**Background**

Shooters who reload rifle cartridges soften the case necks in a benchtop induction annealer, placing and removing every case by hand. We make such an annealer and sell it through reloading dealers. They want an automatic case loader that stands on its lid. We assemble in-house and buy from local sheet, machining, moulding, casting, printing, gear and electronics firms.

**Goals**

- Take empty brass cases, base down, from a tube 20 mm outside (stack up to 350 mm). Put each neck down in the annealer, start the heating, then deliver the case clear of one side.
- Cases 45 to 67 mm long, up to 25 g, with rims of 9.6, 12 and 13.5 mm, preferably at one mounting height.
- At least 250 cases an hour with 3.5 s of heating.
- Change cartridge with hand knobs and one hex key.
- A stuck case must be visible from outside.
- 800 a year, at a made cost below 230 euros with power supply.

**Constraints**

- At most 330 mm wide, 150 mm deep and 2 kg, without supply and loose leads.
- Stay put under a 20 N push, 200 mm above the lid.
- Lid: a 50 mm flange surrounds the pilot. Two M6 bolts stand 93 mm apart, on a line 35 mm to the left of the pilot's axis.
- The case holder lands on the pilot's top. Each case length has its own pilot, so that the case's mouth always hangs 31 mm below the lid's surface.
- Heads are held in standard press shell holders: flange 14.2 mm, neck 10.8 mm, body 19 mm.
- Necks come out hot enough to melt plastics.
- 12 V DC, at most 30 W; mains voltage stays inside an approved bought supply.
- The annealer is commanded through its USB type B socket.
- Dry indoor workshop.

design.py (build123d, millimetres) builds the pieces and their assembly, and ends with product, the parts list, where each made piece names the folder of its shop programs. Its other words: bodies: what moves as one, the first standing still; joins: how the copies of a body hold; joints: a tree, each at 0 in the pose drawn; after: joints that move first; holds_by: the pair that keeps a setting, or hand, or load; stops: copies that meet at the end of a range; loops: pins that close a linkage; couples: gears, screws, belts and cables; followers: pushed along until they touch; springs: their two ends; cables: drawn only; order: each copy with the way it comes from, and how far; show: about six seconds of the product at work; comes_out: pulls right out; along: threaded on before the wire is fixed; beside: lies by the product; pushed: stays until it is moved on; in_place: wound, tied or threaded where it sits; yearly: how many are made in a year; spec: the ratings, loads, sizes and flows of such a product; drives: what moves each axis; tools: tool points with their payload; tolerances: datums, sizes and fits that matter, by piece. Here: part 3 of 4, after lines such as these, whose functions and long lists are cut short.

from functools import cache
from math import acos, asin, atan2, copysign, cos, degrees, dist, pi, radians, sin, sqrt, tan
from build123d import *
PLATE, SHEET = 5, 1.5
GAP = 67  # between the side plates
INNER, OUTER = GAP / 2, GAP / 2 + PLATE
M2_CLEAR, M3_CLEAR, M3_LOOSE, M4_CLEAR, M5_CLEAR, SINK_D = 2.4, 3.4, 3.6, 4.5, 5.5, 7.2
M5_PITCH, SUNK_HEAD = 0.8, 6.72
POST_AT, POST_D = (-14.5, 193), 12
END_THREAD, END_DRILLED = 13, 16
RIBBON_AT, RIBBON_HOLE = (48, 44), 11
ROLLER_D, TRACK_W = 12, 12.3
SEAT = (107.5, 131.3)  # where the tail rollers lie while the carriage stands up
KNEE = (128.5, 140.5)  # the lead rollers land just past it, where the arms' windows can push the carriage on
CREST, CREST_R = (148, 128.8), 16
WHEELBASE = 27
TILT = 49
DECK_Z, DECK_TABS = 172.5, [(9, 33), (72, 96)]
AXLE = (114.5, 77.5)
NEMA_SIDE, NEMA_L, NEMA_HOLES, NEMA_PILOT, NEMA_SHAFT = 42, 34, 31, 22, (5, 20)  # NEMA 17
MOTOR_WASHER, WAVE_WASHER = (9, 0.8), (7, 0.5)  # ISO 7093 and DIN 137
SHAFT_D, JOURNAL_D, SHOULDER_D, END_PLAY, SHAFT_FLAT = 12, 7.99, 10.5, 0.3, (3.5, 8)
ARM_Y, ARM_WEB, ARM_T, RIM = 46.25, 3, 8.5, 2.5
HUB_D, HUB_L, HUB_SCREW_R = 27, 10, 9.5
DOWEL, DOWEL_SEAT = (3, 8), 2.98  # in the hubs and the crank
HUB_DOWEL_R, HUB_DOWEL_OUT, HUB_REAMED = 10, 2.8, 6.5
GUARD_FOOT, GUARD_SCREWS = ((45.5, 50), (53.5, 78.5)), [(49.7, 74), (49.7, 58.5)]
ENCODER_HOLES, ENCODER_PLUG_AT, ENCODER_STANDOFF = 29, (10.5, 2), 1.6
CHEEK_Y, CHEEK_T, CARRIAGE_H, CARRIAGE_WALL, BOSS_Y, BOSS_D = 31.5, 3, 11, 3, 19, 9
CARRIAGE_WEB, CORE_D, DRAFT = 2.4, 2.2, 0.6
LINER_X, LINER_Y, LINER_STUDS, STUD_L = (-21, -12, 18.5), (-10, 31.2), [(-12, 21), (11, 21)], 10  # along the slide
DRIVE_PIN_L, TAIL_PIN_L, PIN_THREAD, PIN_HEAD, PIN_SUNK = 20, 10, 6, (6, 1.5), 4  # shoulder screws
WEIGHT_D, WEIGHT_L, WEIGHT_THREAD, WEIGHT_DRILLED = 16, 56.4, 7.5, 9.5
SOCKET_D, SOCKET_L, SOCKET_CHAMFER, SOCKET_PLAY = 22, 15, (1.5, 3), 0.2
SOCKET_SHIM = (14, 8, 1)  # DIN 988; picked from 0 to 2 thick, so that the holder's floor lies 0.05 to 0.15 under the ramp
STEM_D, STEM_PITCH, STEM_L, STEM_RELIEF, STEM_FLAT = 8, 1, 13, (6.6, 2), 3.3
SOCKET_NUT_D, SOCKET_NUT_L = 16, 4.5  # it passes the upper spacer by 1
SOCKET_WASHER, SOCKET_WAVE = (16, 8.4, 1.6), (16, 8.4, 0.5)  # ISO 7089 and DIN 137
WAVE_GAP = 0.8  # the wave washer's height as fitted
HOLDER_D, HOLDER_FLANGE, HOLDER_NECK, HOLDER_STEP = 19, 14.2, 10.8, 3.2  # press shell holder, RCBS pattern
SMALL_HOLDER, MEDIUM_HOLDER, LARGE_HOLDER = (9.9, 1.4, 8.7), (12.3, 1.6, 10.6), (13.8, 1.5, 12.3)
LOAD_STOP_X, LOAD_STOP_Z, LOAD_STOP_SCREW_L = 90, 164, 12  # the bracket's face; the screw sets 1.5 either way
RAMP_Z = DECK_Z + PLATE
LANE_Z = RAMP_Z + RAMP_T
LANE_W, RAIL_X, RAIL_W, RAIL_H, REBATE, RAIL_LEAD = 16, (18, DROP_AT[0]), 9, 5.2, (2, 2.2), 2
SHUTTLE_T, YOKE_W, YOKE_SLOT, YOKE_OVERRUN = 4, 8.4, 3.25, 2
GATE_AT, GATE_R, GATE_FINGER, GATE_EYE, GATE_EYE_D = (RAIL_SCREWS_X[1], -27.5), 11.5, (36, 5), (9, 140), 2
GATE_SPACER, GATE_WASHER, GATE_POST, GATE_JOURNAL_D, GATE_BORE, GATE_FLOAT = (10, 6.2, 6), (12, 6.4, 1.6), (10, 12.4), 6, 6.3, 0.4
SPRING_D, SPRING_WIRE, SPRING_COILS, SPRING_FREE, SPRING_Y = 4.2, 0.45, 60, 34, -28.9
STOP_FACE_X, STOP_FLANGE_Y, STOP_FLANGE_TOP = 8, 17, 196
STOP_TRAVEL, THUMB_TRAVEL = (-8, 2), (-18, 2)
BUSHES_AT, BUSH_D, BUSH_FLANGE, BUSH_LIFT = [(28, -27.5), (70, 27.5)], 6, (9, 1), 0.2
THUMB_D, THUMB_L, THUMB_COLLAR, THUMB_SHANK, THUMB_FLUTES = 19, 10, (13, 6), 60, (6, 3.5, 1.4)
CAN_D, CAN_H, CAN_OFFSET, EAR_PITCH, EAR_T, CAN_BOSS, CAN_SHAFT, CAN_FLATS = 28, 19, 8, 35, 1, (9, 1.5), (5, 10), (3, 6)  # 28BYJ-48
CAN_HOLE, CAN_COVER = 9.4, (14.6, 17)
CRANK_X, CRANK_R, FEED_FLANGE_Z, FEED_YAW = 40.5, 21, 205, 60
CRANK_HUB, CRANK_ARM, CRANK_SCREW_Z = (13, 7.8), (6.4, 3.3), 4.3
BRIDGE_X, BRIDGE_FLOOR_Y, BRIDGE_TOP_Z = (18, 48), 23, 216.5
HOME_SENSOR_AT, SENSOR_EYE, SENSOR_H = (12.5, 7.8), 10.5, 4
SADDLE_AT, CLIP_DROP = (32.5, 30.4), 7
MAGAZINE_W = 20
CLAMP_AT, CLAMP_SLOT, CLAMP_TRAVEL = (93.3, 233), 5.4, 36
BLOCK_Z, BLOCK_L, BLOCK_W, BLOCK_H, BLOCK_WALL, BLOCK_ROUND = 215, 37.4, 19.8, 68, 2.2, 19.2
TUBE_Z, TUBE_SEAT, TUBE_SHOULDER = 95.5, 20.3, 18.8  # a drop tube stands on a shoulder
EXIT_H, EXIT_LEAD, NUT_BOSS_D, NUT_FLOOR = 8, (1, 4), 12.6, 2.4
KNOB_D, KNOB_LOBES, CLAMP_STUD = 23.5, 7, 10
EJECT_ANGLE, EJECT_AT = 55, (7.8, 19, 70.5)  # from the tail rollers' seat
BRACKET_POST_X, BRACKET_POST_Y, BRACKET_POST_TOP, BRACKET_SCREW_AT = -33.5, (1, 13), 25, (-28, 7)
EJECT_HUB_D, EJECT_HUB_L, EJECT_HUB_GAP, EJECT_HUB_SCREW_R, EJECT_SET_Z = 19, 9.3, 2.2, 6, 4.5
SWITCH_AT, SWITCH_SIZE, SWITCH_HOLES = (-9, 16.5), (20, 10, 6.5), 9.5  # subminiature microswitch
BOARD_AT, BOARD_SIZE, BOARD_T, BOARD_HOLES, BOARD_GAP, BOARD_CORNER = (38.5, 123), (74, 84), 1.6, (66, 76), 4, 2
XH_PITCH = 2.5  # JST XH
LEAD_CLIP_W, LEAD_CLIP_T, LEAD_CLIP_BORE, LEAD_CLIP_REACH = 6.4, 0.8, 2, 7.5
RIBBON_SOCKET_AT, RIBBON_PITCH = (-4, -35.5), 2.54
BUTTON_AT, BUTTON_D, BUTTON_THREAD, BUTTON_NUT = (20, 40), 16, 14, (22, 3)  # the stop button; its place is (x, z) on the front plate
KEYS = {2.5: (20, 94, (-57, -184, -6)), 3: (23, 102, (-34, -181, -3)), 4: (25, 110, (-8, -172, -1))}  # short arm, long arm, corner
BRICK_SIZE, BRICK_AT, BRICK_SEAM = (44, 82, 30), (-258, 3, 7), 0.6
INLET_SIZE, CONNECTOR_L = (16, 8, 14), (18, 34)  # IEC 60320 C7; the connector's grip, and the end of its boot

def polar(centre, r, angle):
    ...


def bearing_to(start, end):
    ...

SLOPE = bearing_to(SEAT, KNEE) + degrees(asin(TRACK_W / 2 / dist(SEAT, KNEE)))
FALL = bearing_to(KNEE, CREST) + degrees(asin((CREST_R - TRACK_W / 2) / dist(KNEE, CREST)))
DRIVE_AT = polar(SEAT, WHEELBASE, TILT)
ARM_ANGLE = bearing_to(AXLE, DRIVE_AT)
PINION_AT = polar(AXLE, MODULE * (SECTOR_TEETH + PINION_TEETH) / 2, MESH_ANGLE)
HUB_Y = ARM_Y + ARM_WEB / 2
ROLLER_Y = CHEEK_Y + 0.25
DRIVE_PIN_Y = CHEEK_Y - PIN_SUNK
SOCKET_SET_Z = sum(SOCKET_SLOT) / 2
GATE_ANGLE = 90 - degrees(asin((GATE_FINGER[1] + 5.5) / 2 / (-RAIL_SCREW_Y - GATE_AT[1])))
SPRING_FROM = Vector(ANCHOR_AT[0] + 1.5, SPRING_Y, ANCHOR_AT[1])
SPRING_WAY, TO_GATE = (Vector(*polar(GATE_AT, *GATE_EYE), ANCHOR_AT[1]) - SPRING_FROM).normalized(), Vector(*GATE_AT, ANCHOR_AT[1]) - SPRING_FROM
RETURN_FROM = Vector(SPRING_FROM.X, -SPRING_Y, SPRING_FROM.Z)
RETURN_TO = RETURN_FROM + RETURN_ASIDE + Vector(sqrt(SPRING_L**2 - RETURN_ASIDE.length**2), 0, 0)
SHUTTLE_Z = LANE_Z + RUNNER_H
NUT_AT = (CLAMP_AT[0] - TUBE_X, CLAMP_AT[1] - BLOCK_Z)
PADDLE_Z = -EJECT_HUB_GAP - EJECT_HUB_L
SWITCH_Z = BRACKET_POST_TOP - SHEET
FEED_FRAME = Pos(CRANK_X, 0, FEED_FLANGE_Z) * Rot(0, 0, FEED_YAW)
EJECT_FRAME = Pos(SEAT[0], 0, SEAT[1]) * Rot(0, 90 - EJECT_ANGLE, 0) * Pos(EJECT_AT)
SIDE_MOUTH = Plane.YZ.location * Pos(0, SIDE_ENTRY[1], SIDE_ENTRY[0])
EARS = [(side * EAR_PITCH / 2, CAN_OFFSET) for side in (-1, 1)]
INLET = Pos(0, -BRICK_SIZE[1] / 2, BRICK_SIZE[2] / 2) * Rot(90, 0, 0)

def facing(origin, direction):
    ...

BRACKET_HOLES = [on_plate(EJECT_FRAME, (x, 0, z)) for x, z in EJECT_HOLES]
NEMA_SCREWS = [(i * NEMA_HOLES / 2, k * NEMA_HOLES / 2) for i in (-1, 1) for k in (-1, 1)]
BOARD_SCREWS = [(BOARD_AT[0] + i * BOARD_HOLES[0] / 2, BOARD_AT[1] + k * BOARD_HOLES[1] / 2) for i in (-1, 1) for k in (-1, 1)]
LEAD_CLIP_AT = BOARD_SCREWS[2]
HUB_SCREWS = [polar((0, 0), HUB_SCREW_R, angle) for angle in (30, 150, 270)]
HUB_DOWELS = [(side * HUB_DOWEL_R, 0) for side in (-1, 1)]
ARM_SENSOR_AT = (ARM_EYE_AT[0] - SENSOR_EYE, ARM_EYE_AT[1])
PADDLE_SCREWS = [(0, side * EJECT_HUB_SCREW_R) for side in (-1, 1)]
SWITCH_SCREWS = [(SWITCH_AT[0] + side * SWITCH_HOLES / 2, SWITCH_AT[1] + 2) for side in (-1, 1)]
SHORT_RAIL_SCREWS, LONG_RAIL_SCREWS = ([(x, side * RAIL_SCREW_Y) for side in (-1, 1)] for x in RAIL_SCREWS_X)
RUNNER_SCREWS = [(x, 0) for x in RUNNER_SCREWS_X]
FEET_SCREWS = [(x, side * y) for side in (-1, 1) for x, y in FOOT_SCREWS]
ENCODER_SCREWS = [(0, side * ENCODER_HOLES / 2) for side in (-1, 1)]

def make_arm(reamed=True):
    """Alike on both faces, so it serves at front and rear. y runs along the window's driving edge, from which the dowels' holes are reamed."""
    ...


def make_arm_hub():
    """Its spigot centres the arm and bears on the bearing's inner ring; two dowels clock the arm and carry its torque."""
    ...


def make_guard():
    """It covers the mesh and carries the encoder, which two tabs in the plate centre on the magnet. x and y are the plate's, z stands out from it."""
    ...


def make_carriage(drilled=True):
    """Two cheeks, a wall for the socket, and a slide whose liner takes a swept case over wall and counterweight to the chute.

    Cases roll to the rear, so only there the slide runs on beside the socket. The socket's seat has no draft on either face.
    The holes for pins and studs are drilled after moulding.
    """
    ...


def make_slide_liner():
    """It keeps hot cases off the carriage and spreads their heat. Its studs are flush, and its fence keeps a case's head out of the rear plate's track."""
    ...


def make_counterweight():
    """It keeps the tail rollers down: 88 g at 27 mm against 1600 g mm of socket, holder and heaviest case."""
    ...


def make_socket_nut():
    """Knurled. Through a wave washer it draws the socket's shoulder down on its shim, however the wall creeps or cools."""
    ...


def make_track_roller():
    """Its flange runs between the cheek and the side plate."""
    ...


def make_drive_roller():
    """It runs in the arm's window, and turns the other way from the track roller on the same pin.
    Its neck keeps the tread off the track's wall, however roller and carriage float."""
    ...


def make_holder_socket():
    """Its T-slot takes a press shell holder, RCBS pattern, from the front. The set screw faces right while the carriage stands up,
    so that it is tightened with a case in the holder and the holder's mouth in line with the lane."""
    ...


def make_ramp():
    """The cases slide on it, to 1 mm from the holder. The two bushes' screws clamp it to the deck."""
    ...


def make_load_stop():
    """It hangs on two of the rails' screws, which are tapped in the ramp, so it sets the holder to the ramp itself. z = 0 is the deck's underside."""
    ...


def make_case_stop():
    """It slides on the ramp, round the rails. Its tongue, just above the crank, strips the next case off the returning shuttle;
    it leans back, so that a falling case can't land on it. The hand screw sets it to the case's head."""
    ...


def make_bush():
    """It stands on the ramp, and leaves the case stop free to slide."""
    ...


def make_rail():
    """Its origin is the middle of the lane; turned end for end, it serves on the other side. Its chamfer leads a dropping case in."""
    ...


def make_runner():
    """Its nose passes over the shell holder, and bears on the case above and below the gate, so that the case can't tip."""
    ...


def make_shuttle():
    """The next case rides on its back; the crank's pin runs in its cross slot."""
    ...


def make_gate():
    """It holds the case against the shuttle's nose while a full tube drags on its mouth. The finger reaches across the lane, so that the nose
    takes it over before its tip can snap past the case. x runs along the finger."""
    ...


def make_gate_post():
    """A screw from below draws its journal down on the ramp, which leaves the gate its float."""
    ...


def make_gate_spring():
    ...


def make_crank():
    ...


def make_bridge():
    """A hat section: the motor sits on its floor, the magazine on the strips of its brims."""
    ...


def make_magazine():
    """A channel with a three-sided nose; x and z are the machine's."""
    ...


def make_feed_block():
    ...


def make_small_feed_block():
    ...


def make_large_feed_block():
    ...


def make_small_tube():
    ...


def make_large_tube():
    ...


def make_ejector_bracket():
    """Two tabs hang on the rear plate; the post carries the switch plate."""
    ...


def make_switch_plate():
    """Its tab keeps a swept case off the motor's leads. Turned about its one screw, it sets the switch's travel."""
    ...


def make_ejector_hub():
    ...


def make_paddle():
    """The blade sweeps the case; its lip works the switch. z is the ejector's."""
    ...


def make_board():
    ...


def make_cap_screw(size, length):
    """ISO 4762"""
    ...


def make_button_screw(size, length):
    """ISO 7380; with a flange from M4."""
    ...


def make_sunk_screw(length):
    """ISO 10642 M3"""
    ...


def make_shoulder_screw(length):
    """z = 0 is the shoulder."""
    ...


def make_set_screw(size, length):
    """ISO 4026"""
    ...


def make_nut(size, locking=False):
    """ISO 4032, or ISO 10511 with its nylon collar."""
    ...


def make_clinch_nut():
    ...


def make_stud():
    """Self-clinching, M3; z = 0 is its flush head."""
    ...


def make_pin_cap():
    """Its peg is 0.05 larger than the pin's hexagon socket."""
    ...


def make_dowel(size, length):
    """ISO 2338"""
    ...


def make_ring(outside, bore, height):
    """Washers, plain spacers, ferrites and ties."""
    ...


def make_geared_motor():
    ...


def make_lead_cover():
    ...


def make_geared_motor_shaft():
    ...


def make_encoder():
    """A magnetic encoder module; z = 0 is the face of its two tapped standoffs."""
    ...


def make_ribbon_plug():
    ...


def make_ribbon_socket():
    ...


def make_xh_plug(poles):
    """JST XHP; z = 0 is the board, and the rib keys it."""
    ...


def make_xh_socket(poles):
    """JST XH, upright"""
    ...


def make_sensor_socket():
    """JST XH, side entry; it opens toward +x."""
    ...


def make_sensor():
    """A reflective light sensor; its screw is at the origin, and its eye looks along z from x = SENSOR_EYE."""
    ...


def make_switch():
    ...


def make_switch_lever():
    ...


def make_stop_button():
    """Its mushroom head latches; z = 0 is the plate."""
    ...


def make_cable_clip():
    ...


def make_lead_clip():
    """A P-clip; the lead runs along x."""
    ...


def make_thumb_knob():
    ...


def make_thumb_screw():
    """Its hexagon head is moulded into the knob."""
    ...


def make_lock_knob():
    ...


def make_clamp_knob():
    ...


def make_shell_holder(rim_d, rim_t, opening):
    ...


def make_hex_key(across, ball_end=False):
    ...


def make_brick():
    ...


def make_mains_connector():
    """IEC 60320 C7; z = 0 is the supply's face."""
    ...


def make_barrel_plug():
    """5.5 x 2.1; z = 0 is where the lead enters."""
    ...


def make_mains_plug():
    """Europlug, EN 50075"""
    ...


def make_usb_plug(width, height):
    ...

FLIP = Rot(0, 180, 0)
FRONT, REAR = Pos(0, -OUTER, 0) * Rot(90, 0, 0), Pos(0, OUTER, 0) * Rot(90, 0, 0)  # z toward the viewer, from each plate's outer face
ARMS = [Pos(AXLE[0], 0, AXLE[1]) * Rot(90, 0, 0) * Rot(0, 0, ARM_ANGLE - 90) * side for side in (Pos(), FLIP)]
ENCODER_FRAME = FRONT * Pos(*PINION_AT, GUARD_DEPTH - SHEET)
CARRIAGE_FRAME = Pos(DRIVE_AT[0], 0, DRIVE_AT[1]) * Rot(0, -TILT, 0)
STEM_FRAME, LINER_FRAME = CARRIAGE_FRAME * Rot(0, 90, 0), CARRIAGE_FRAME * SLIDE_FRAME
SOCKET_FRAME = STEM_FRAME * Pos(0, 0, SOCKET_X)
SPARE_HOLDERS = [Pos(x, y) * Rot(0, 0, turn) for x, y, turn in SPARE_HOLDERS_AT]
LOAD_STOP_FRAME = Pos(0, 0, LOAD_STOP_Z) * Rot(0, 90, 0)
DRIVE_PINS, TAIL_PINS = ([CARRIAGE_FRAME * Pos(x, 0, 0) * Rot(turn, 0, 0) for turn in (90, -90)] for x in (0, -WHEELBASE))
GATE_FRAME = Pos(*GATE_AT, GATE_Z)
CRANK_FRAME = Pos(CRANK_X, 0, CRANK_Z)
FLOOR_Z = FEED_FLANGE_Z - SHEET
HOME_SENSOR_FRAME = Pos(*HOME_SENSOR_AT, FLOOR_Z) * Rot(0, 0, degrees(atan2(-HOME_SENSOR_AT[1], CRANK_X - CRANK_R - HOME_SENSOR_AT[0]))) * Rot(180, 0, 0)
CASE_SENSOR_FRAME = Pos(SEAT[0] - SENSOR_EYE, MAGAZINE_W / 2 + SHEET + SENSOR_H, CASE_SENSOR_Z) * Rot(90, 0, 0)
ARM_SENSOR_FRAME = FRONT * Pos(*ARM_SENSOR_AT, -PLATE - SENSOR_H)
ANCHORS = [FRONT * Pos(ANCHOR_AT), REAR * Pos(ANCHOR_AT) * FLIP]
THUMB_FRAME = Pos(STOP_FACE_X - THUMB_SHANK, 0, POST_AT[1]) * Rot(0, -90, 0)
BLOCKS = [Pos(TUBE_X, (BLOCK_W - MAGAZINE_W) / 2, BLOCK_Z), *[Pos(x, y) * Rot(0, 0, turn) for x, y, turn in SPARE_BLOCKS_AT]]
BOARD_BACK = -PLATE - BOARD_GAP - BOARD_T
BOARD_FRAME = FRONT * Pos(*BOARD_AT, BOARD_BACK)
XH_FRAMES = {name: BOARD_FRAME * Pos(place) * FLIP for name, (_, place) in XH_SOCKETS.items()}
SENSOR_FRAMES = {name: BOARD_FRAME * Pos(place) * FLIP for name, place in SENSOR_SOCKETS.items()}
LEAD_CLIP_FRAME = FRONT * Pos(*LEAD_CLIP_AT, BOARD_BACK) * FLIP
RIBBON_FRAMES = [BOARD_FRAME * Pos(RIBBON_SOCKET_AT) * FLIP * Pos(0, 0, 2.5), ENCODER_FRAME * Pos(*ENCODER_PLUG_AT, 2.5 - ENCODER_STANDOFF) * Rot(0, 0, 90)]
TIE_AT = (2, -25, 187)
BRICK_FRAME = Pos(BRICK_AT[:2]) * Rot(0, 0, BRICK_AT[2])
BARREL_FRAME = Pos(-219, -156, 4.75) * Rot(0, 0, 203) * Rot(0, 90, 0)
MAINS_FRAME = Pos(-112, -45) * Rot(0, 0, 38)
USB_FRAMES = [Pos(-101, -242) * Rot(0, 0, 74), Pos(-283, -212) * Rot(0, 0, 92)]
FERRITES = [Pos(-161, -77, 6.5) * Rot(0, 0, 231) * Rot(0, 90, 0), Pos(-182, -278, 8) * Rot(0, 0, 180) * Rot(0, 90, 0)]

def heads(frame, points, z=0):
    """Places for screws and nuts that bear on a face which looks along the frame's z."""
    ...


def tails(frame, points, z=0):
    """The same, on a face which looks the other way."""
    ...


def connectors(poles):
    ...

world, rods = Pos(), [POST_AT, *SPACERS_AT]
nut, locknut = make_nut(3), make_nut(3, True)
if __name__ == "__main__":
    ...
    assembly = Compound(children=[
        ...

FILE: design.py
        *[ARMS[0] * Pos(0, 0, z) * make_arm() for z in (ARM_Y, -ARM_Y)],  # Arm
        *[side * Pos(0, 0, HUB_Y) * make_arm_hub() for side in ARMS],  # Arm hub
        *[place * make_dowel(*DOWEL) for side in ARMS for place in heads(side, HUB_DOWELS, HUB_Y - HUB_DOWEL_OUT)],  # Arm dowel
        *[place * make_button_screw(3, 8) for side in ARMS for place in tails(side, HUB_SCREWS, HUB_Y - ARM_WEB)],  # Arm screw
        *[side * Pos(0, SHAFT_FLAT[0] + 10, HUB_Y + HUB_L / 2) * Rot(-90, 0, 0) * make_set_screw(5, 10) for side in ARMS],  # Hub set screw
        FRONT * make_guard(),  # Guard-1
        *[place * make_cap_screw(3, 12) for place in heads(FRONT, GUARD_SCREWS, SHEET)],  # Guard screw
        *[place * locknut for place in tails(FRONT, GUARD_SCREWS, -PLATE)],  # Guard nut
        ENCODER_FRAME * make_encoder(),  # Encoder-1
        *[place * make_cap_screw(3, 5) for place in heads(ENCODER_FRAME, ENCODER_SCREWS, SHEET)],  # Encoder screw

        CARRIAGE_FRAME * make_carriage(),  # Carriage-1
        LINER_FRAME * make_slide_liner(),  # Slide liner-1
        *[place * make_stud() for place in tails(LINER_FRAME, LINER_STUDS, SHEET)],  # Liner stud
        *[place * locknut for place in tails(LINER_FRAME, LINER_STUDS, -CARRIAGE_WEB)],  # Liner nut
        *[side * Pos(0, 0, DRIVE_PIN_Y) * make_shoulder_screw(DRIVE_PIN_L) for side in DRIVE_PINS],  # Drive pin
        *[side * Pos(0, 0, DRIVE_PIN_Y + DRIVE_PIN_L + PIN_HEAD[1]) * make_pin_cap() for side in DRIVE_PINS],  # Pin cap
        *[side * Pos(0, 0, WEIGHT_L / 2) * make_shoulder_screw(TAIL_PIN_L) for side in TAIL_PINS],  # Tail pin
        TAIL_PINS[0] * make_counterweight(),  # Counterweight-1
        *[side * Pos(0, 0, OUTER) * make_drive_roller() for side in DRIVE_PINS],  # Drive roller
        *[side * Pos(0, 0, ROLLER_Y) * make_track_roller() for side in DRIVE_PINS + TAIL_PINS],  # Track roller
        SOCKET_FRAME * Rot(0, 0, 90) * make_holder_socket(),  # Holder socket-1
        STEM_FRAME * Pos(0, 0, CARRIAGE_WALL) * make_ring(*SOCKET_SHIM),  # Socket shim-1
        STEM_FRAME * FLIP * make_ring(*SOCKET_WASHER),  # Socket washer-1
        STEM_FRAME * Pos(0, 0, -SOCKET_WASHER[2]) * FLIP * make_ring(*SOCKET_WAVE),  # Socket wave washer-1
        STEM_FRAME * Pos(0, 0, -SOCKET_WASHER[2] - WAVE_GAP) * FLIP * make_socket_nut(),  # Socket nut-1
        SOCKET_FRAME * Pos(HOLDER_FLANGE / 2 + 5, 0, SOCKET_SET_Z) * Rot(0, 90, 0) * make_set_screw(5, 5),  # Holder set screw-1
        SOCKET_FRAME * Pos(0, 0, SOCKET_L - 2 * HOLDER_STEP) * make_shell_holder(*MEDIUM_HOLDER),  # Shell holder-1
        SPARE_HOLDERS[0] * make_shell_holder(*SMALL_HOLDER),  # Small shell holder-1
        SPARE_HOLDERS[1] * make_shell_holder(*LARGE_HOLDER),  # Large shell holder-1

        Pos(0, 0, RAMP_Z) * make_ramp(),  # Ramp-1
        Pos(0, 0, LANE_Z) * make_case_stop(),  # Case stop-1
        *[place * make_bush() for place in heads(world, BUSHES_AT, LANE_Z)],  # Ramp bush
        *[place * make_button_screw(3, 16) for place in heads(world, BUSHES_AT, LANE_Z + SHEET + BUSH_LIFT + BUSH_FLANGE[1])],  # Bush screw
        *[place * locknut for place in tails(world, BUSHES_AT, DECK_Z)],  # Bush nut
        *[Pos(sum(RAIL_X) / 2, 0, LANE_Z) * Rot(0, 0, turn) * make_rail() for turn in (180, 0)],  # Rail
        *[place * make_cap_screw(3, 10) for place in heads(world, SHORT_RAIL_SCREWS, LANE_Z + RAIL_H)],  # Rail screw
        *[place * make_cap_screw(3, 20) for place in heads(world, LONG_RAIL_SCREWS, LANE_Z + RAIL_H)],  # Long rail screw
        Pos(0, 0, DECK_Z) * make_load_stop(),  # Load stop-1
        *[place * locknut for place in tails(world, LONG_RAIL_SCREWS, DECK_Z - SHEET)],  # Rail nut
        LOAD_STOP_FRAME * Pos(0, 0, LOAD_STOP_X) * make_clinch_nut(),  # Load stop clinch nut-1
        LOAD_STOP_FRAME * Pos(0, 0, SEAT[0] - SOCKET_D / 2 - LOAD_STOP_SCREW_L) * FLIP * make_cap_screw(3, LOAD_STOP_SCREW_L),  # Load stop screw-1
        LOAD_STOP_FRAME * Pos(0, 0, LOAD_STOP_X - SHEET) * FLIP * nut,  # Load stop lock nut-1
        Pos(0, 0, LANE_Z) * make_runner(),  # Runner-1
        Pos(0, 0, SHUTTLE_Z) * make_shuttle(),  # Shuttle-1
        *[place * make_sunk_screw(10) for place in heads(world, RUNNER_SCREWS, SHUTTLE_Z + SHUTTLE_T - (SINK_D - SUNK_HEAD) / 2)],  # Shuttle screw
        Pos(*GATE_AT, LANE_Z) * make_gate_post(),  # Gate post-1
        Pos(*GATE_AT, RAMP_Z + (SINK_D - SUNK_HEAD) / 2) * FLIP * make_sunk_screw(10),  # Gate screw-1
        Pos(*GATE_AT, LANE_Z) * make_ring(*GATE_SPACER),  # Gate spacer-1
        GATE_FRAME * Rot(0, 0, GATE_ANGLE) * make_gate(),  # Gate-1
        GATE_FRAME * Pos(0, 0, SHEET + GATE_FLOAT) * make_ring(*GATE_WASHER),  # Gate washer-1
        Location(facing(SPRING_FROM, SPRING_WAY)) * make_gate_spring(),  # Gate spring-1
        Location(facing(RETURN_FROM, RETURN_TO - RETURN_FROM)) * make_gate_spring(),  # Stop spring-1
        *[place * make_button_screw(3, 16) for place in ANCHORS],  # Anchor screw
        *[place * Pos(0, 0, -PLATE) * FLIP * nut for place in ANCHORS],  # Anchor nut
        *[place * Pos(0, 0, -OUTER - SPRING_Y - SPRING_D / 2 - 0.1) * FLIP * locknut for place in ANCHORS],  # Hook nut
        THUMB_FRAME * make_thumb_screw(),  # Ramp screw-1
        THUMB_FRAME * make_thumb_knob(),  # Ramp screw knob-1
        Pos(POST_AT[0] - POST_D / 2, 0, POST_AT[1]) * Rot(0, -90, 0) * make_lock_knob(),  # Lock knob-1

        Pos(0, 0, FLOOR_Z) * make_bridge(),  # Bridge-1
        *[frame * make_geared_motor() for frame in (FEED_FRAME, EJECT_FRAME)],  # Geared motor
        *[frame * make_lead_cover() for frame in (FEED_FRAME, EJECT_FRAME)],  # Geared motor cover
        *[frame * make_geared_motor_shaft() for frame in (Pos(CRANK_X, 0, FEED_FLANGE_Z), EJECT_FRAME)],  # Geared motor shaft

        *[place * make_cap_screw(3, 6) for frame in (FEED_FRAME, EJECT_FRAME) for place in heads(frame, EARS, EAR_T)],  # Ear screw
        *[place * nut for frame in (FEED_FRAME, EJECT_FRAME) for place in tails(frame, EARS, -SHEET)],  # Ear nut
        CRANK_FRAME * make_crank(),  # Crank-1
        CRANK_FRAME * Pos(-CRANK_R, 0, CRANK_ARM[1] - DOWEL[1]) * make_dowel(*DOWEL),  # Crank pin-1
        CRANK_FRAME * Pos(CAN_FLATS[0] / 2 + 5, 0, CRANK_SCREW_Z) * Rot(0, 90, 0) * make_set_screw(3, 5),  # Crank set screw-1
        *[frame * make_sensor() for frame in (HOME_SENSOR_FRAME, CASE_SENSOR_FRAME, ARM_SENSOR_FRAME)],  # Light sensor
        FRONT * Pos(ARM_SENSOR_AT) * make_button_screw(3, 16),  # Arm sensor screw-1
        ARM_SENSOR_FRAME * FLIP * locknut,  # Arm sensor nut-1
        HOME_SENSOR_FRAME * Pos(0, 0, -SHEET) * FLIP * make_cap_screw(3, 8),  # Home sensor screw-1
        CASE_SENSOR_FRAME * Pos(0, 0, SENSOR_H + SHEET) * make_button_screw(3, 8),  # Sensor screw-1
        *[place * nut for place in (HOME_SENSOR_FRAME * Pos(0, 0, SENSOR_H), CASE_SENSOR_FRAME * FLIP)],  # Sensor nut
        Pos(*SADDLE_AT, BRIDGE_TOP_Z - SHEET) * make_cable_clip(),  # Cable clip-1
        Pos(*SADDLE_AT, BRIDGE_TOP_Z) * make_cap_screw(3, 6),  # Clip screw-1
        Pos(*SADDLE_AT, BRIDGE_TOP_Z - SHEET - 1) * FLIP * nut,  # Clip nut-1
        make_magazine(),  # Magazine-1
        *[place * make_cap_screw(3, 6) for place in heads(world, FEET_SCREWS, BRIDGE_TOP_Z + SHEET)],  # Magazine screw
        *[place * nut for place in tails(world, FEET_SCREWS, BRIDGE_TOP_Z - SHEET)],  # Magazine nut
        BLOCKS[0] * make_feed_block(),  # Feed block-1
        BLOCKS[1] * make_small_feed_block(),  # Small feed block-1
        BLOCKS[2] * make_large_feed_block(),  # Large feed block-1
        *[block * Pos(NUT_AT[0], NUT_FLOOR - BLOCK_W / 2, NUT_AT[1]) * Rot(-90, 0, 0) * make_nut(5) for block in BLOCKS],  # Block nut
        Pos(CLAMP_AT[0], -MAGAZINE_W / 2 - SHEET, CLAMP_AT[1]) * Rot(90, 0, 0) * make_clamp_knob(),  # Clamp knob-1
        BLOCKS[1] * Pos(0, 0, TUBE_Z) * make_small_tube(),  # Small drop tube-1
        BLOCKS[2] * Pos(0, 0, TUBE_Z) * make_large_tube(),  # Large drop tube-1

        EJECT_FRAME * make_ejector_bracket(),  # Ejector bracket-1
        *[place * make_cap_screw(3, 12) for place in tails(REAR, BRACKET_HOLES)],  # Bracket screw
        *[place * locknut for place in heads(REAR, BRACKET_HOLES, PLATE + SHEET)],  # Bracket nut
        EJECT_FRAME * Pos(0, 0, PADDLE_Z) * make_ejector_hub(),  # Ejector hub-1
        EJECT_FRAME * Pos(-CAN_FLATS[0] / 2 - 8, 0, PADDLE_Z + EJECT_SET_Z) * Rot(0, -90, 0) * make_set_screw(3, 8),  # Ejector set screw-1
        EJECT_FRAME * make_paddle(),  # Paddle-1
        *[place * make_button_screw(3, 8) for place in tails(EJECT_FRAME, PADDLE_SCREWS, PADDLE_Z - SHEET)],  # Paddle screw
        EJECT_FRAME * Pos(0, 0, SWITCH_Z - SHEET) * make_switch_plate(),  # Switch plate-1
        EJECT_FRAME * Pos(*BRACKET_SCREW_AT, BRACKET_POST_TOP) * make_cap_screw(3, 6),  # Switch plate screw-1
        EJECT_FRAME * Pos(*BRACKET_SCREW_AT, SWITCH_Z - SHEET) * FLIP * nut,  # Switch plate nut-1
        EJECT_FRAME * Pos(0, 0, SWITCH_Z) * make_switch(),  # Home switch-1
        EJECT_FRAME * Pos(0, 0, SWITCH_Z) * make_switch_lever(),  # Home switch lever-1
        *[place * make_cap_screw(2, 10) for place in heads(EJECT_FRAME, SWITCH_SCREWS, SWITCH_Z + SWITCH_SIZE[2])],  # Switch screw
        *[place * make_nut(2) for place in tails(EJECT_FRAME, SWITCH_SCREWS, SWITCH_Z - SHEET)],  # Switch nut

        BOARD_FRAME * make_board(),  # Control board-1
        *[place * make_button_screw(3, 16) for place in heads(FRONT, BOARD_SCREWS)],  # Board screw
        *[place * make_ring(6, 3.2, BOARD_GAP) for place in tails(FRONT, BOARD_SCREWS, -PLATE)],  # Board spacer
        LEAD_CLIP_FRAME * make_lead_clip(),  # Lead clip-1
        *[FRONT * Pos(*at, BOARD_BACK - LEAD_CLIP_T * (at == LEAD_CLIP_AT)) * FLIP * locknut for at in BOARD_SCREWS],  # Board nut
        *[place * make_xh_socket(5) for place in connectors(5)],  # Geared motor socket
        *[place * make_xh_plug(5) for place in connectors(5)],  # Geared motor plug
        *[place * make_sensor_socket() for place in SENSOR_FRAMES.values()],  # Sensor socket
        *[place * SIDE_MOUTH * make_xh_plug(3) for place in SENSOR_FRAMES.values()],  # Sensor plug
        XH_FRAMES["swing motor"] * make_xh_socket(4),  # Swing motor socket-1
        XH_FRAMES["swing motor"] * make_xh_plug(4),  # Swing motor plug-1
        *[place * make_xh_socket(2) for place in connectors(2)],  # Switch socket
        *[place * make_xh_plug(2) for place in connectors(2)],  # Switch plug
        FRONT * Pos(BUTTON_AT) * make_stop_button(),  # Stop button-1
        FRONT * Pos(*BUTTON_AT, -PLATE) * FLIP * make_ring(BUTTON_NUT[0], BUTTON_D, BUTTON_NUT[1]),  # Stop button nut-1
        BOARD_FRAME * Pos(RIBBON_SOCKET_AT) * FLIP * make_ribbon_socket(),  # Ribbon socket-1
        *[place * make_ribbon_plug() for place in RIBBON_FRAMES],  # Ribbon plug
        Pos(TIE_AT) * make_ring(9, 7.4, 2.5),  # Cable tie-1

        Pos(*KEYS[2.5][2][:2], 2.5 / 2) * Rot(0, 0, KEYS[2.5][2][2]) * make_hex_key(2.5, True),  # Small hex key-1
        Pos(*KEYS[3][2][:2], 3 / 2) * Rot(0, 0, KEYS[3][2][2]) * make_hex_key(3, True),  # Medium hex key-1
        Pos(*KEYS[4][2][:2], 4 / 2) * Rot(0, 0, KEYS[4][2][2]) * make_hex_key(4),  # Large hex key-1
        BRICK_FRAME * make_brick(),  # Power supply-1
        MAINS_FRAME * make_mains_plug(),  # Mains plug-1
        BRICK_FRAME * INLET * make_mains_connector(),  # Mains connector-1
        BARREL_FRAME * make_barrel_plug(),  # Barrel plug-1
        FERRITES[0] * make_ring(13, 3.6, 24),  # Supply ferrite-1
        USB_FRAMES[0] * make_usb_plug(8, 7.2),  # USB B plug-1
        USB_FRAMES[1] * make_usb_plug(12, 4.5),  # USB A plug-1
        FERRITES[1] * make_ring(16, 4.6, 26),  # USB ferrite-1
    ])


# ================================================================ Motion

def on_track(run):
    """The point that lies so far along the track from the tail rollers' seat."""
    start, heading = SEAT, SLOPE
    for centre, radius, after in ((KNEE, TRACK_W / 2, FALL), (CREST, CREST_R, -90)):
        straight, bend = dist(start, polar(centre, radius, heading + 90)), radians(heading - after) * radius
        if run < straight:
            break
        if run < straight + bend:
            return polar(centre, radius, heading + 90 - degrees((run - straight) / radius))
        start, heading, run = polar(centre, radius, after + 90), after, run - straight - bend
    return polar(start, run, heading)


def carriage_pose(drive, tail):
    swing = ARM_ANGLE - bearing_to(AXLE, drive)
    return {"swing": round(swing, 2), "reach": round(dist(AXLE, drive) - dist(AXLE, DRIVE_AT), 2), "tip": round(TILT - bearing_to(tail, drive) - swing, 2)}


def in_pocket(angle):
    return carriage_pose(polar(SEAT, WHEELBASE, angle), SEAT)


def in_track(run):
    """The pose with the tail rollers so far along."""
    tail = on_track(run)
    drive = min((on_track(run + WHEELBASE + k / 50) for k in range(250)), key=lambda point: abs(dist(point, tail) - WHEELBASE))
    return carriage_pose(drive, tail)


def m5_turn(travel):
    return round(travel / M5_PITCH * 360)


def follow(poses, **also):
    return [{"move": {**pose, **also}, "seconds": 1 / 12, "steady": True} for pose in poses]


POCKET = [in_pocket(angle) for angle in (90, 83, 76, 69, 62, EJECT_ANGLE, TILT, 42)]
PLUNGE = [in_track(run) for run in (*range(0, 36, 4), *range(36, 72, 5), *range(74, 138, 7))]
SWING_RANGE = [POCKET[0]["swing"], PLUNGE[-1]["swing"]]
EJECT_SWEEP, LEVER_TRAVEL, CLAMP_LOOSE = 150, 4, 180
CLAMP_OUT = m5_turn(CLAMP_STUD - SHEET - NUT_FLOOR + 0.5)
LOCK_LOOSE, LOCK_BACK = m5_turn(-THUMB_TRAVEL[1] - 1), m5_turn(STOP_FACE_X - THUMB_SHANK - POST_AT[0] + POST_D / 2 + THUMB_L)


# ================================================================ Cables

def point(frame, *place):
    return tuple((frame * Pos(*place)).position)


def cable(diameter, finish, points):
    points = [Vector(p) for p in points]
    ways = [(points[min(k + 1, len(points) - 1)] - points[max(k - 1, 0)]).normalized() for k in range(len(points))]
    return {"d": diameter, "finish": finish, "through": [["frame", [round(c, 2) for c in p], [round(c, 3) for c in way]] for p, way in zip(points, ways)]}


def wires(diameter, colours, points):
    """Wires side by side; each point is (place, step from one wire to the next)."""
    middle = (len(colours) - 1) / 2
    return [cable(diameter, f"{colour} plastic", [Vector(p) + Vector(step) * (k - middle) for p, step in points]) for k, colour in enumerate(colours)]


def into_plug(name, step=XH_PITCH):
    return [(point(XH_FRAMES[name], 0, -0.5, z), (step, 0, 0)) for z in (16, 9.8)]


def into_sensor_plug(name):
    return [point(SENSOR_FRAMES[name] * SIDE_MOUTH, 0, -0.5, z) for z in (15, 9.8)]


def motor_leads(frame):
    across = (frame * Pos(1.2, 0, 0)).position - frame.position
    return [(point(frame, 0, CAN_OFFSET + CAN_COVER[1] + y, 6), across) for y in (0, 4)]


def down_the_edge(dx, dy, step):
    x, y, z = TIE_AT
    return [((x + dx - 1, y + dy + 10, z + 21), step), ((x + dx, y + dy, z + 7), step), ((x + dx, y + dy, z - 4), step), ((x + dx - 5, y + dy + 2, z - 24), step), ((x + dx - 2, y + dy + 13, z - 37), step)]


def along_the_strip(dy, dz, step):
    y, z = SADDLE_AT[1] - 0.6 + dy, BRIDGE_TOP_Z - SHEET - CLIP_DROP + dz
    return [((x, y, z), step) for x in (100, 60, SADDLE_AT[0], 16)] + [((4 - dy, 22, z + 1), X * step.length), ((3 - dy, 5, z + 1), X * step.length)]


X, Y, Z = Vector(1, 0, 0), Vector(0, 1, 0), Vector(0, 0, 1)
MOTOR_COLOURS = ["blue", "pink", "yellow", "orange", "red"]
FEED_LEADS = wires(0.9, MOTOR_COLOURS, [*motor_leads(FEED_FRAME), ((6, 15, 211), X + Y / 2), ((3, 2, 211), X), *down_the_edge(0, -1.9, X * 0.92), ((12, -6, 152), X), *into_plug("feed motor")])
EJECT_LEADS = wires(0.9, MOTOR_COLOURS, [*motor_leads(EJECT_FRAME), (point(EJECT_FRAME, -14, 31, 8), Z), (point(EJECT_FRAME, -36, 18, 8), Z), *along_the_strip(0, -0.5, Y * 0.95),
                                        *down_the_edge(0, -1, X), ((28, -8, 154), X), *into_plug("eject motor")])
SWITCH_LEADS = wires(0.9, ["white", "black"], [(point(EJECT_FRAME, SWITCH_AT[0], y, SWITCH_Z + SWITCH_SIZE[2] / 2), (EJECT_FRAME * Pos(x, 0, 0)).position - EJECT_FRAME.position) for x, y in ((16, 24.5), (12, 29))]
                     + [(point(EJECT_FRAME, -28, 30, 16), Z), (point(EJECT_FRAME, -42, 18, 12), Z), *along_the_strip(-1, 0.6, Y), *down_the_edge(-1, 0, X), ((22, -7, 150), Z), ((50, -7, 158), X), *into_plug("eject switch")])
# The arm sensor's lead is clipped to the board's corner, in front of the chute's wall.
THROUGH_CLIP = [point(LEAD_CLIP_FRAME, x, LEAD_CLIP_REACH, LEAD_CLIP_T + LEAD_CLIP_BORE / 2) for x in (-3, 0, 3)]
SENSOR_LEADS = [
    cable(1.8, "black rubber", [point(HOME_SENSOR_FRAME, x, 0, 2) for x in (-3.2, -6)] + [(3, 14, 201.5), (-2, 11, 201), (-3, 3, 201), (0, -14, 201)]
          + [p for p, _ in down_the_edge(-1, 1.6, X)[1:]] + [(9, -9, 145), (32, -22, 144)] + into_sensor_plug("home sensor")),
    cable(1.8, "black rubber", [point(CASE_SENSOR_FRAME, SENSOR_EYE, y, 2) for y in (3.2, 10)] + [(106, 23, 215)]
          + [p for p, _ in along_the_strip(1.1, 1.1, Y) + down_the_edge(1, 1.6, X)] + [(10, -9, 142), (32, -22, 134)] + into_sensor_plug("case sensor")),
    cable(1.8, "black rubber", [point(ARM_SENSOR_FRAME, -3.2, 0, 2), (87.5, -31.5, 113.3), (83.5, -31, 110.5), (82, -30, 106), (82, -28, 100), (79.5, -26.5, 94.5), *THROUGH_CLIP,
                                (62, -25.5, 94), (50, -25, 103), (46, -25, 113), (48, -25, 119), *into_sensor_plug("arm sensor")])]
STOP_LEADS = wires(0.9, ["red", "black"], [(point(FRONT, *BUTTON_AT, z), X * 6) for z in (-31, -35)] + [((19, -6, 58), X * 2), ((18, -10, 74), X * 2)] + into_plug("stop button"))
SWING_LEADS = wires(1.3, ["orange", "blue", "red", "yellow"], [((PINION_AT[0] - NEMA_SIDE / 2 - x, -6, PINION_AT[1] + 8), Y * 1.4) for x in (0, 5)] + [((48, -5, 78), Y + X)] + into_plug("swing motor"))
RIBBON = wires(1.25, ["red", *["grey"] * 5], [
    *[(point(RIBBON_FRAMES[0], 0, y, 7.5), X * 1.27) for y in (-3, -9)], ((RIBBON_AT[0] - 8, -14, 60), X * 1.27), ((RIBBON_AT[0] - 1, -25, RIBBON_AT[1] + 1), X * 0.6 - Z * 1.1),
    ((RIBBON_AT[0], -OUTER - 2, RIBBON_AT[1]), -Z * 1.27), ((RIBBON_AT[0] + 1.5, -58, RIBBON_AT[1] + 6), -Z * 1.27), ((RIBBON_AT[0] + 14, -68, PINION_AT[1] - 1), -Z * 1.27),
    *[(point(RIBBON_FRAMES[1], 0, y, 7.5), -Z * 1.27) for y in (10, 3)]])
KIT_LEADS = [
    cable(5, "black rubber", [point(MAINS_FRAME, x, 0, 6.85) for x in (0, -10)] + [(-138, -60, 3), (-166, -63, 8), (-187, -48, 3), (-205, -13, 12), (-231, -3, 32), (-267, -8, 35), (-286, -21, 28), (-302, -37, 12), (-311, -66, 3),
          (-298, -102, 3), (-283, -138, 3), (-270, -152, 3), (-262, -138, 3), (-262, -112, 3)] + [point(BRICK_FRAME * INLET, 0, 0, CONNECTOR_L[1] + z) for z in (8, 0)]),
    cable(3.5, "black rubber", [point(BRICK_FRAME, 0, BRICK_SIZE[1] / 2 + y, 13) for y in (0, 10)] + [(-258, 68, 8), (-231, 73, 2), (-189, 55, 2), (-160, 22, 2), (-163, -3, 2), (-213, -28, 18), (-262, -56, 26), (-290, -68, 9),
          (-284, -90, 2), (-266, -119, 8), (-235, -135, 2), (-204, -156, 8), (-173, -179, 2), (-148, -187, 2), (-133, -172, 2), (-136, -140, 2), (-146, -88, 2), (-144, -66, 10)]
          + [point(FERRITES[0], 0, 0, z) for z in (-4, 0, 24, 28)] + [(-192, -125, 2), (-205, -147, 2)] + [point(BARREL_FRAME, 0, 0, z) for z in (-6, 0)]),
    cable(4.5, "blue plastic", [point(USB_FRAMES[0], x, 0, 5.3) for x in (0, -7)] + [(-120, -264, 2.5), (-150, -275, 3)] + [point(FERRITES[1], 0, 0, z) for z in (-5, 0, 26, 31)]
          + [(-240, -267, 2.5), (-272, -243, 2.5)] + [point(USB_FRAMES[1], x, 0, 4) for x in (-8, 0)])]


# ================================================================ Product

def made(folder, material, finish, **more):
    return {"folder": folder, "material": material, "finish": finish, **more}


def bought(name, finish, material=None, grams=None, **more):
    return {"bought": name, "finish": finish, **({"material": material, "grams": grams} if material else {}), **more}


def thread(male, size, start, end, x=0, y=0):
    return {"male": male, "d": size, "pitch": {3: 0.5, 4: 0.7, 5: M5_PITCH, STEM_D: STEM_PITCH, BUTTON_D: 1}[size], "from": [x, y, start], "to": [x, y, end]}


def all_of(name, *numbers):
    return [f"{name}-{number}" for number in numbers]


def put(names, way, travel=30):
    return {"put": [names] if isinstance(names, str) else names, "from": [round(c, 5) for c in way], "travel": travel}


def group(name, first, *steps):
    return {"group": name, "steps": [{"put": [first]}, *steps]}


def way(frame, *direction):
    return (frame * Pos(*direction)).position - frame.position


def geared_motor(number):
    return [f"{name}-{number}" for name in ("Geared motor", "Geared motor cover", "Geared motor shaft")]


def bearing(number):
    return [f"Bearing outer ring-{number}", f"Bearing inner ring-{number}"]


def anchor_steps(number, out):
    return [put(f"Anchor screw-{number}", out), put(f"Anchor nut-{number}", -out), put(f"Hook nut-{number}", -out)]


def arm_steps(number, out):
    screws, dowels = all_of("Arm screw", *range(3 * number - 2, 3 * number + 1)), all_of("Arm dowel", 2 * number - 1, 2 * number)
    return [group(f"arm {number}", f"Arm hub-{number}", put(dowels, -out), put(f"Arm-{number}", -out), put(screws, -out)), put(f"@arm {number}", out, 40), put(f"Hub set screw-{number}", way(ARMS[0], 0, 1, 0), 12)]


SHEET_AL, BAR_AL, ACETAL = "aluminium 5052-H32", "aluminium 6061-T6", "acetal (POM)"
BLACK, STEEL, NYLON, WHITE = "blackened steel", "stainless steel", "PA6", "white plastic"
NEMA_17 = "stepper motor NEMA 17 x 34, 1.8 degrees, 0.26 N m, 1.3 A, shaft 5 x 20 with flat"
CAN_MOTOR = "geared stepper motor 28BYJ-48, 12 V, 64:1 gearbox, with 400 mm leads"
STOP_BUTTON = "red mushroom stop button, latching, M16 x 1 with ring nut, one normally closed contact"
F688, MICROSWITCH, THUMB = "flanged ball bearing F688ZZ", "subminiature microswitch with lever, 30 V 1 A", "thumb screw M5 x 60 with fluted knob"
EJECT_X, EJECT_Y, EJECT_UP = (way(EJECT_FRAME, *axis) for axis in (X, Y, Z))
ALONG_CASE, ACROSS_CASE, OFF_SLIDE = way(CARRIAGE_FRAME, 1, 0, 0), way(CARRIAGE_FRAME, 0, 0, 1), way(LINER_FRAME, 0, 0, 1)
SOCKETS = [*all_of("Geared motor socket", 1, 2), *all_of("Sensor socket", 1, 2, 3), "Swing motor socket-1", *all_of("Switch socket", 1, 2), "Ribbon socket-1"]
PLUGS = [name.replace("socket", "plug") for name in SOCKETS]
SENSOR_PLUGS = all_of("Sensor plug", 1, 2, 3)
FEED_BLOCKS = ["Feed block-1", "Small feed block-1", "Large feed block-1"]
LOOSE_KIT = ["Small hex key-1", "Medium hex key-1", "Large hex key-1", "Power supply-1", "Small shell holder-1", "Large shell holder-1"]
LEAD_ENDS = ["Mains plug-1", "Barrel plug-1", "Supply ferrite-1", "USB B plug-1", "USB A plug-1", "USB ferrite-1"]

product = {
    "name": "Automatic case loader for a benchtop induction annealer",
    "yearly": 800,
    "pieces": {
        "Side plate": made("side_plate", "acrylic", "clear"),
        "Base": made("base", "acrylic", "clear"),
        "Lug pad": made("lug_pad", "acrylic", "clear"),
        "Deck": made("deck", "acrylic", "clear"),
        "Spacer": made("spacer", BAR_AL, "aluminium"),
        "Cross post": made("cross_post", BAR_AL, "aluminium", threads=[{"male": False, "d": 5, "pitch": M5_PITCH, "from": [-POST_D / 2, 0, INNER], "to": [POST_D / 2, 0, INNER]},
                                                                       thread(False, 5, 0, END_THREAD), thread(False, 5, GAP, GAP - END_THREAD)]),
        "Plate lining": made("plate_lining", SHEET_AL, "aluminium"),
        "Chute": made("chute", SHEET_AL, "aluminium"),
        "Pinion": made("pinion", "brass C360", "brass"),
        "Shaft": made("shaft", "stainless steel 303", STEEL),
        "Arm": made("arm", ACETAL, WHITE),
        "Arm hub": made("arm_hub", BAR_AL, "aluminium"),
        "Guard": made("guard", SHEET_AL, "aluminium"),
        "Carriage": made("carriage", ACETAL, WHITE),
        "Slide liner": made("slide_liner", SHEET_AL, "aluminium"),
        "Counterweight": made("counterweight", "stainless steel 303", STEEL),
        "Drive roller": made("drive_roller", ACETAL, WHITE),
        "Track roller": made("track_roller", ACETAL, WHITE),
        "Holder socket": made("holder_socket", BAR_AL, "aluminium", threads=[thread(True, STEM_D, -STEM_L, -STEM_RELIEF[1])]),
        "Socket nut": made("socket_nut", "brass C360", "brass", threads=[thread(False, STEM_D, 0, SOCKET_NUT_L)]),
        "Ramp": made("ramp", SHEET_AL, "aluminium"),
        "Load stop": made("load_stop", SHEET_AL, "aluminium"),
        "Case stop": made("case_stop", SHEET_AL, "aluminium"),
        "Ramp bush": made("bush", "brass C360", "brass"),
        "Rail": made("rail", ACETAL, WHITE),
        "Runner": made("runner", ACETAL, WHITE),
        "Shuttle": made("shuttle", ACETAL, WHITE),
        "Gate": made("gate", SHEET_AL, "aluminium"),
        "Gate post": made("gate_post", BAR_AL, "aluminium"),
        "Gate spring": made("gate_spring", "spring steel", "zinc steel"),
        "Stop spring": made("gate_spring", "spring steel", "zinc steel"),
        "Bridge": made("bridge", SHEET_AL, "aluminium"),
        "Crank": made("crank", BAR_AL, "aluminium"),
        "Magazine": made("magazine", SHEET_AL, "aluminium"),
        "Feed block": made("feed_block", "PC", "clear"),
        "Small feed block": made("small_feed_block", "PC", "clear"),
        "Large feed block": made("large_feed_block", "PC", "clear"),
        "Small drop tube": made("small_tube", "acrylic", "clear"),
        "Large drop tube": made("large_tube", "acrylic", "clear"),
        "Ejector bracket": made("ejector_bracket", SHEET_AL, "aluminium"),
        "Ejector hub": made("ejector_hub", BAR_AL, "aluminium"),
        "Paddle": made("paddle", SHEET_AL, "aluminium"),
        "Switch plate": made("switch_plate", SHEET_AL, "aluminium"),
        "Control board": made("board", "FR4", "#3a2414 plastic"),

        "Swing motor": bought(NEMA_17, "black paint", "steel", 216, threads=[thread(False, 3, 0, -4.5, x, y) for x, y in NEMA_SCREWS]),
        "Swing motor shaft": bought(NEMA_17, STEEL, "steel", 4),
        "Geared motor": bought(CAN_MOTOR, "zinc steel", "steel", 31),
        "Geared motor cover": bought(CAN_MOTOR, "#1550c0 plastic", NYLON, 1),
        "Geared motor shaft": bought(CAN_MOTOR, "brass", "brass", 2),
        "Bearing outer ring": bought(F688, STEEL, "steel", 3),
        "Bearing inner ring": bought(F688, STEEL, "steel", 1.3),
        "Encoder": bought("magnetic encoder module AS5047, 3.3 V, with M3 standoffs", "green plastic", "FR4", 5,
                          threads=[thread(False, 3, 0, -ENCODER_STANDOFF - BOARD_T, x, y) for x, y in ENCODER_SCREWS]),
        "Encoder magnet": {"bought": "MAGNET 6x2.5"},
        "Light sensor": bought("reflective light sensor, 3.3 V, with lead", "black plastic", "PC", 1),
        "Home switch": bought(MICROSWITCH, "black plastic", NYLON, 2),
        "Home switch lever": bought(MICROSWITCH, STEEL, "steel", 0.4),
        "Stop button": bought(STOP_BUTTON, "red plastic", NYLON, 12, threads=[thread(True, BUTTON_D, 0, -BUTTON_THREAD)]),
        "Stop button nut": bought(STOP_BUTTON, "black plastic", NYLON, 1, threads=[thread(False, BUTTON_D, 0, BUTTON_NUT[1])]),
        "Shell holder": bought("press shell holder, RCBS pattern No. 3, for 12 mm rims", "steel", "steel", 14),
        "Small shell holder": bought("press shell holder, RCBS pattern No. 10, for 9.6 mm rims", "steel", "steel", 14),
        "Large shell holder": bought("press shell holder, RCBS pattern No. 4, for 13.5 mm rims", "steel", "steel", 14),
        "Socket shim": bought("shim washer DIN 988 8 x 14, thickness picked in steps of 0.1", "steel", "steel", 0.8),
        "Pin cap": bought("nylon cover cap 6 mm, for a 2 mm hexagon socket", WHITE, NYLON, 0.02),
        "Ramp screw": bought(THUMB, "zinc steel", "steel", 9, threads=[thread(True, 5, 0, -THUMB_SHANK)]),
        "Ramp screw knob": bought(THUMB, "black plastic", NYLON, 4),
        "Lock knob": bought("fluted knob nut M5, through", "black plastic", NYLON, 4, threads=[thread(False, 5, 0, THUMB_L)]),
        "Clamp knob": bought("lobed knob with stud M5 x 10", "black plastic", NYLON, 8, threads=[thread(True, 5, 0, -CLAMP_STUD)]),
        "Drive pin": bought("low head shoulder screw 4 x 20, M3", STEEL, "stainless steel 303", 2.6, threads=[thread(True, 3, 0, -PIN_THREAD)]),
        "Tail pin": bought("low head shoulder screw 4 x 10, M3", STEEL, "stainless steel 303", 1.6, threads=[thread(True, 3, 0, -PIN_THREAD)]),
        "Motor screw": bought("button head screw M3 x 10 with captive wave washer and 9 mm washer, dry nylon patch", BLACK, "steel", 1.2,
                              threads=[thread(True, 3, 0, MOTOR_WASHER[1] + WAVE_WASHER[1] - 10)]),
        "Frame screw": bought("flange button head screw ISO 7380-2, M5 x 16", BLACK, "steel", 3.6, threads=[thread(True, 5, 0, -16)]),
        "Base screw": bought("flange button head screw ISO 7380-2, M4 x 16", BLACK, "steel", 2.1, threads=[thread(True, 4, 0, -16)]),
        **{name: bought(size, BLACK) for size, names in {
            "ISO4762 M2x10": ["Switch screw"],
            "ISO4762 M3x6": ["Ear screw", "Clip screw", "Magazine screw", "Switch plate screw"],
            "ISO4762 M3x8": ["Home sensor screw"],
            "ISO4762 M3x10": ["Rail screw"],
            "ISO4762 M3x12": ["Chute screw", "Guard screw", "Bracket screw", "Load stop screw"],
            "ISO4762 M3x20": ["Long rail screw"],
            "ISO7380 M3x8": ["Arm screw", "Sensor screw"],
            "ISO7380 M3x16": ["Board screw", "Anchor screw", "Bush screw", "Arm sensor screw"],
            "ISO4026 M3x4": ["Pinion set screw"],
            "ISO4026 M3x5": ["Crank set screw"],
            "ISO4026 M3x8": ["Ejector set screw"],
            "ISO4026 M5x5": ["Holder set screw"],
            "ISO4026 M5x10": ["Hub set screw"]}.items() for name in names},
        **{name: bought(size, STEEL) for size, names in {
            "ISO4762 M3x5": ["Encoder screw"],
            "ISO7380 M3x8": ["Paddle screw"],
            "ISO10642 M3x10": ["Shuttle screw", "Gate screw"],
            "ISO4032 M2": ["Switch nut"],
            "ISO4032 M3": ["Anchor nut", "Ear nut", "Sensor nut", "Clip nut", "Magazine nut", "Switch plate nut", "Load stop lock nut"],
            "ISO4032 M5": ["Block nut"],
            "ISO10511 M3": ["Chute nut", "Guard nut", "Bush nut", "Board nut", "Hook nut", "Bracket nut", "Arm sensor nut", "Liner nut", "Rail nut"],
            "ISO10511 M4": ["Base nut"],
            "ISO7089 M8": ["Socket washer"],
            "DIN137 M8": ["Socket wave washer"],
            "CLINCH M3": ["Load stop clinch nut"],
            "STUD M3x10": ["Liner stud"],
            "ISO2338 3x8": ["Crank pin", "Arm dowel"]}.items() for name in names},
        "Gate washer": bought("ISO7089 M6", "brass"),
        "Gate spacer": bought("brass spacer 10 x 6.2 x 6", "brass", "brass", 2.5),
        "Board spacer": bought("nylon spacer 6 x 3.2 x 4", WHITE, NYLON, 0.1),
        "Cable clip": bought("nylon cable guide for 5 mm, screw mount", "black plastic", NYLON, 0.2),
        "Lead clip": bought("nylon P-clip for 2 mm, screw mount", "black plastic", NYLON, 0.1),
        "Cable tie": bought("cable tie 2.5 mm", "black plastic", NYLON, 0.1),
        **{f"{name} socket": bought(f"JST XH header B{poles}B-XH-A, 3 A", WHITE, NYLON, 0.4) for name, poles in (("Geared motor", 5), ("Swing motor", 4), ("Switch", 2))},
        "Sensor socket": bought("JST XH side-entry header S3B-XH-A, 3 A", WHITE, NYLON, 0.4),
        **{f"{name} plug": bought(f"JST XH plug XHP-{poles}, 3 A", WHITE, NYLON, 0.3) for name, poles in (("Geared motor", 5), ("Swing motor", 4), ("Sensor", 3), ("Switch", 2))},
        "Ribbon socket": bought("IDC box header 2 x 3, 2.54 mm", "black plastic", NYLON, 1),
        "Ribbon plug": bought("IDC ribbon plug 2 x 3, 2.54 mm", "#1560d8 plastic", NYLON, 1),
        "Small hex key": bought("hex key 2.5 mm, long, ball end", "chrome", "steel", 5),
        "Medium hex key": bought("hex key 3 mm, long, ball end", "chrome", "steel", 8),
        "Large hex key": bought("hex key 4 mm, long", BLACK, "steel", 14),
        "Power supply": bought("desktop power supply, 230 V to 12 V 3 A, class II, fused", "black plastic", "ABS", 140),
        "Mains plug": bought("Europlug 2.5 A, moulded on its lead", "black plastic", "PVC", 20),
        "Mains connector": bought("appliance connector IEC 60320 C7, 2.5 A, moulded on its lead", "black plastic", "PVC", 8),
        "Barrel plug": bought("DC plug 5.5 x 2.1, moulded on its lead", "black plastic", "PVC", 4),
        "Supply ferrite": bought("ferrite sleeve 13 x 24", "black plastic", "ferrite", 9),
        "USB B plug": bought("USB type B plug, moulded on its lead", "#2438a8 plastic", "PVC", 7),
        "USB A plug": bought("USB type A plug, moulded on its lead", "#2438a8 plastic", "PVC", 7),
        "USB ferrite": bought("ferrite sleeve 16 x 26", "#2438a8 plastic", "ferrite", 14),
    },
    "bodies": {
        "frame": ["Side plate-1"],
        "arms": ["Shaft-1", *[f"{name}-{k}" for name in ("Arm", "Arm hub", "Hub set screw", "Bearing inner ring") for k in (1, 2)], *all_of("Arm screw", *range(1, 7)), *all_of("Arm dowel", 1, 2, 3, 4)],
        "pinion": ["Swing motor shaft-1", "Pinion-1", "Pinion set screw-1", "Encoder magnet-1"],
        "drive rollers": all_of("Drive roller", 1, 2),
        "carriage": ["Carriage-1", "Counterweight-1", "Holder socket-1", "Holder set screw-1", "Shell holder-1", "Slide liner-1", "Socket shim-1", "Socket washer-1", "Socket wave washer-1", "Socket nut-1",
                     *[f"{name}-{k}" for name in ("Drive pin", "Tail pin", "Pin cap", "Liner stud", "Liner nut") for k in (1, 2)]],
        "lead rollers": all_of("Track roller", 1, 2),
        "tail rollers": all_of("Track roller", 3, 4),
        "case stop": ["Case stop-1"],
        "shuttle": ["Runner-1", "Shuttle-1", *all_of("Shuttle screw", 1, 2)],
        "gate": ["Gate-1"],
        "crank": ["Geared motor shaft-1", "Crank-1", "Crank pin-1", "Crank set screw-1"],
        "paddle": ["Geared motor shaft-2", "Ejector hub-1", "Ejector set screw-1", "Paddle-1", *all_of("Paddle screw", 1, 2)],
        "switch lever": ["Home switch lever-1"],
        "ramp screw": ["Ramp screw-1", "Ramp screw knob-1"],
        "lock knob": ["Lock knob-1"],
        "feed block": ["Feed block-1", "Block nut-1"],
        "clamp knob": ["Clamp knob-1"],
    },
    "joins": [
        *[[f"Bearing outer ring-{k}", f"Side plate-{k}", "press"] for k in (1, 2)],
        *[[f"Arm dowel-{k}", f"Arm hub-{(k + 1) // 2}", "press"] for k in (1, 2, 3, 4)],
        *[[f"Block nut-{k}", block, "glue"] for k, block in enumerate(FEED_BLOCKS, 1)],
        *[[f"Lug pad-{k}", "Base-1", "glue"] for k in (1, 2)],  # with transfer tape: they peel off when a plate must come off the lug
        ["Plate lining-1", "Side plate-2", "glue"],  # with transfer tape
        *[[f"Liner stud-{k}", "Slide liner-1", "press"] for k in (1, 2)], ["Load stop clinch nut-1", "Load stop-1", "press"],
        *[[f"Pin cap-{k}", f"Drive pin-{k}", "press"] for k in (1, 2)],
        ["Encoder magnet-1", "Pinion-1", "glue"], ["Crank pin-1", "Crank-1", "press"],
        ["Small drop tube-1", "Small feed block-1", "rests"], ["Large drop tube-1", "Large feed block-1", "rests"],
        *[[socket, "Control board-1", "solder"] for socket in SOCKETS],
        # Plugs hold by the friction of their contacts, and pull off by hand
        *[[plug, socket, "press"] for plug, socket in zip(PLUGS, SOCKETS)], ["Ribbon plug-2", "Encoder-1", "press"], ["Mains connector-1", "Power supply-1", "press"],
    ],
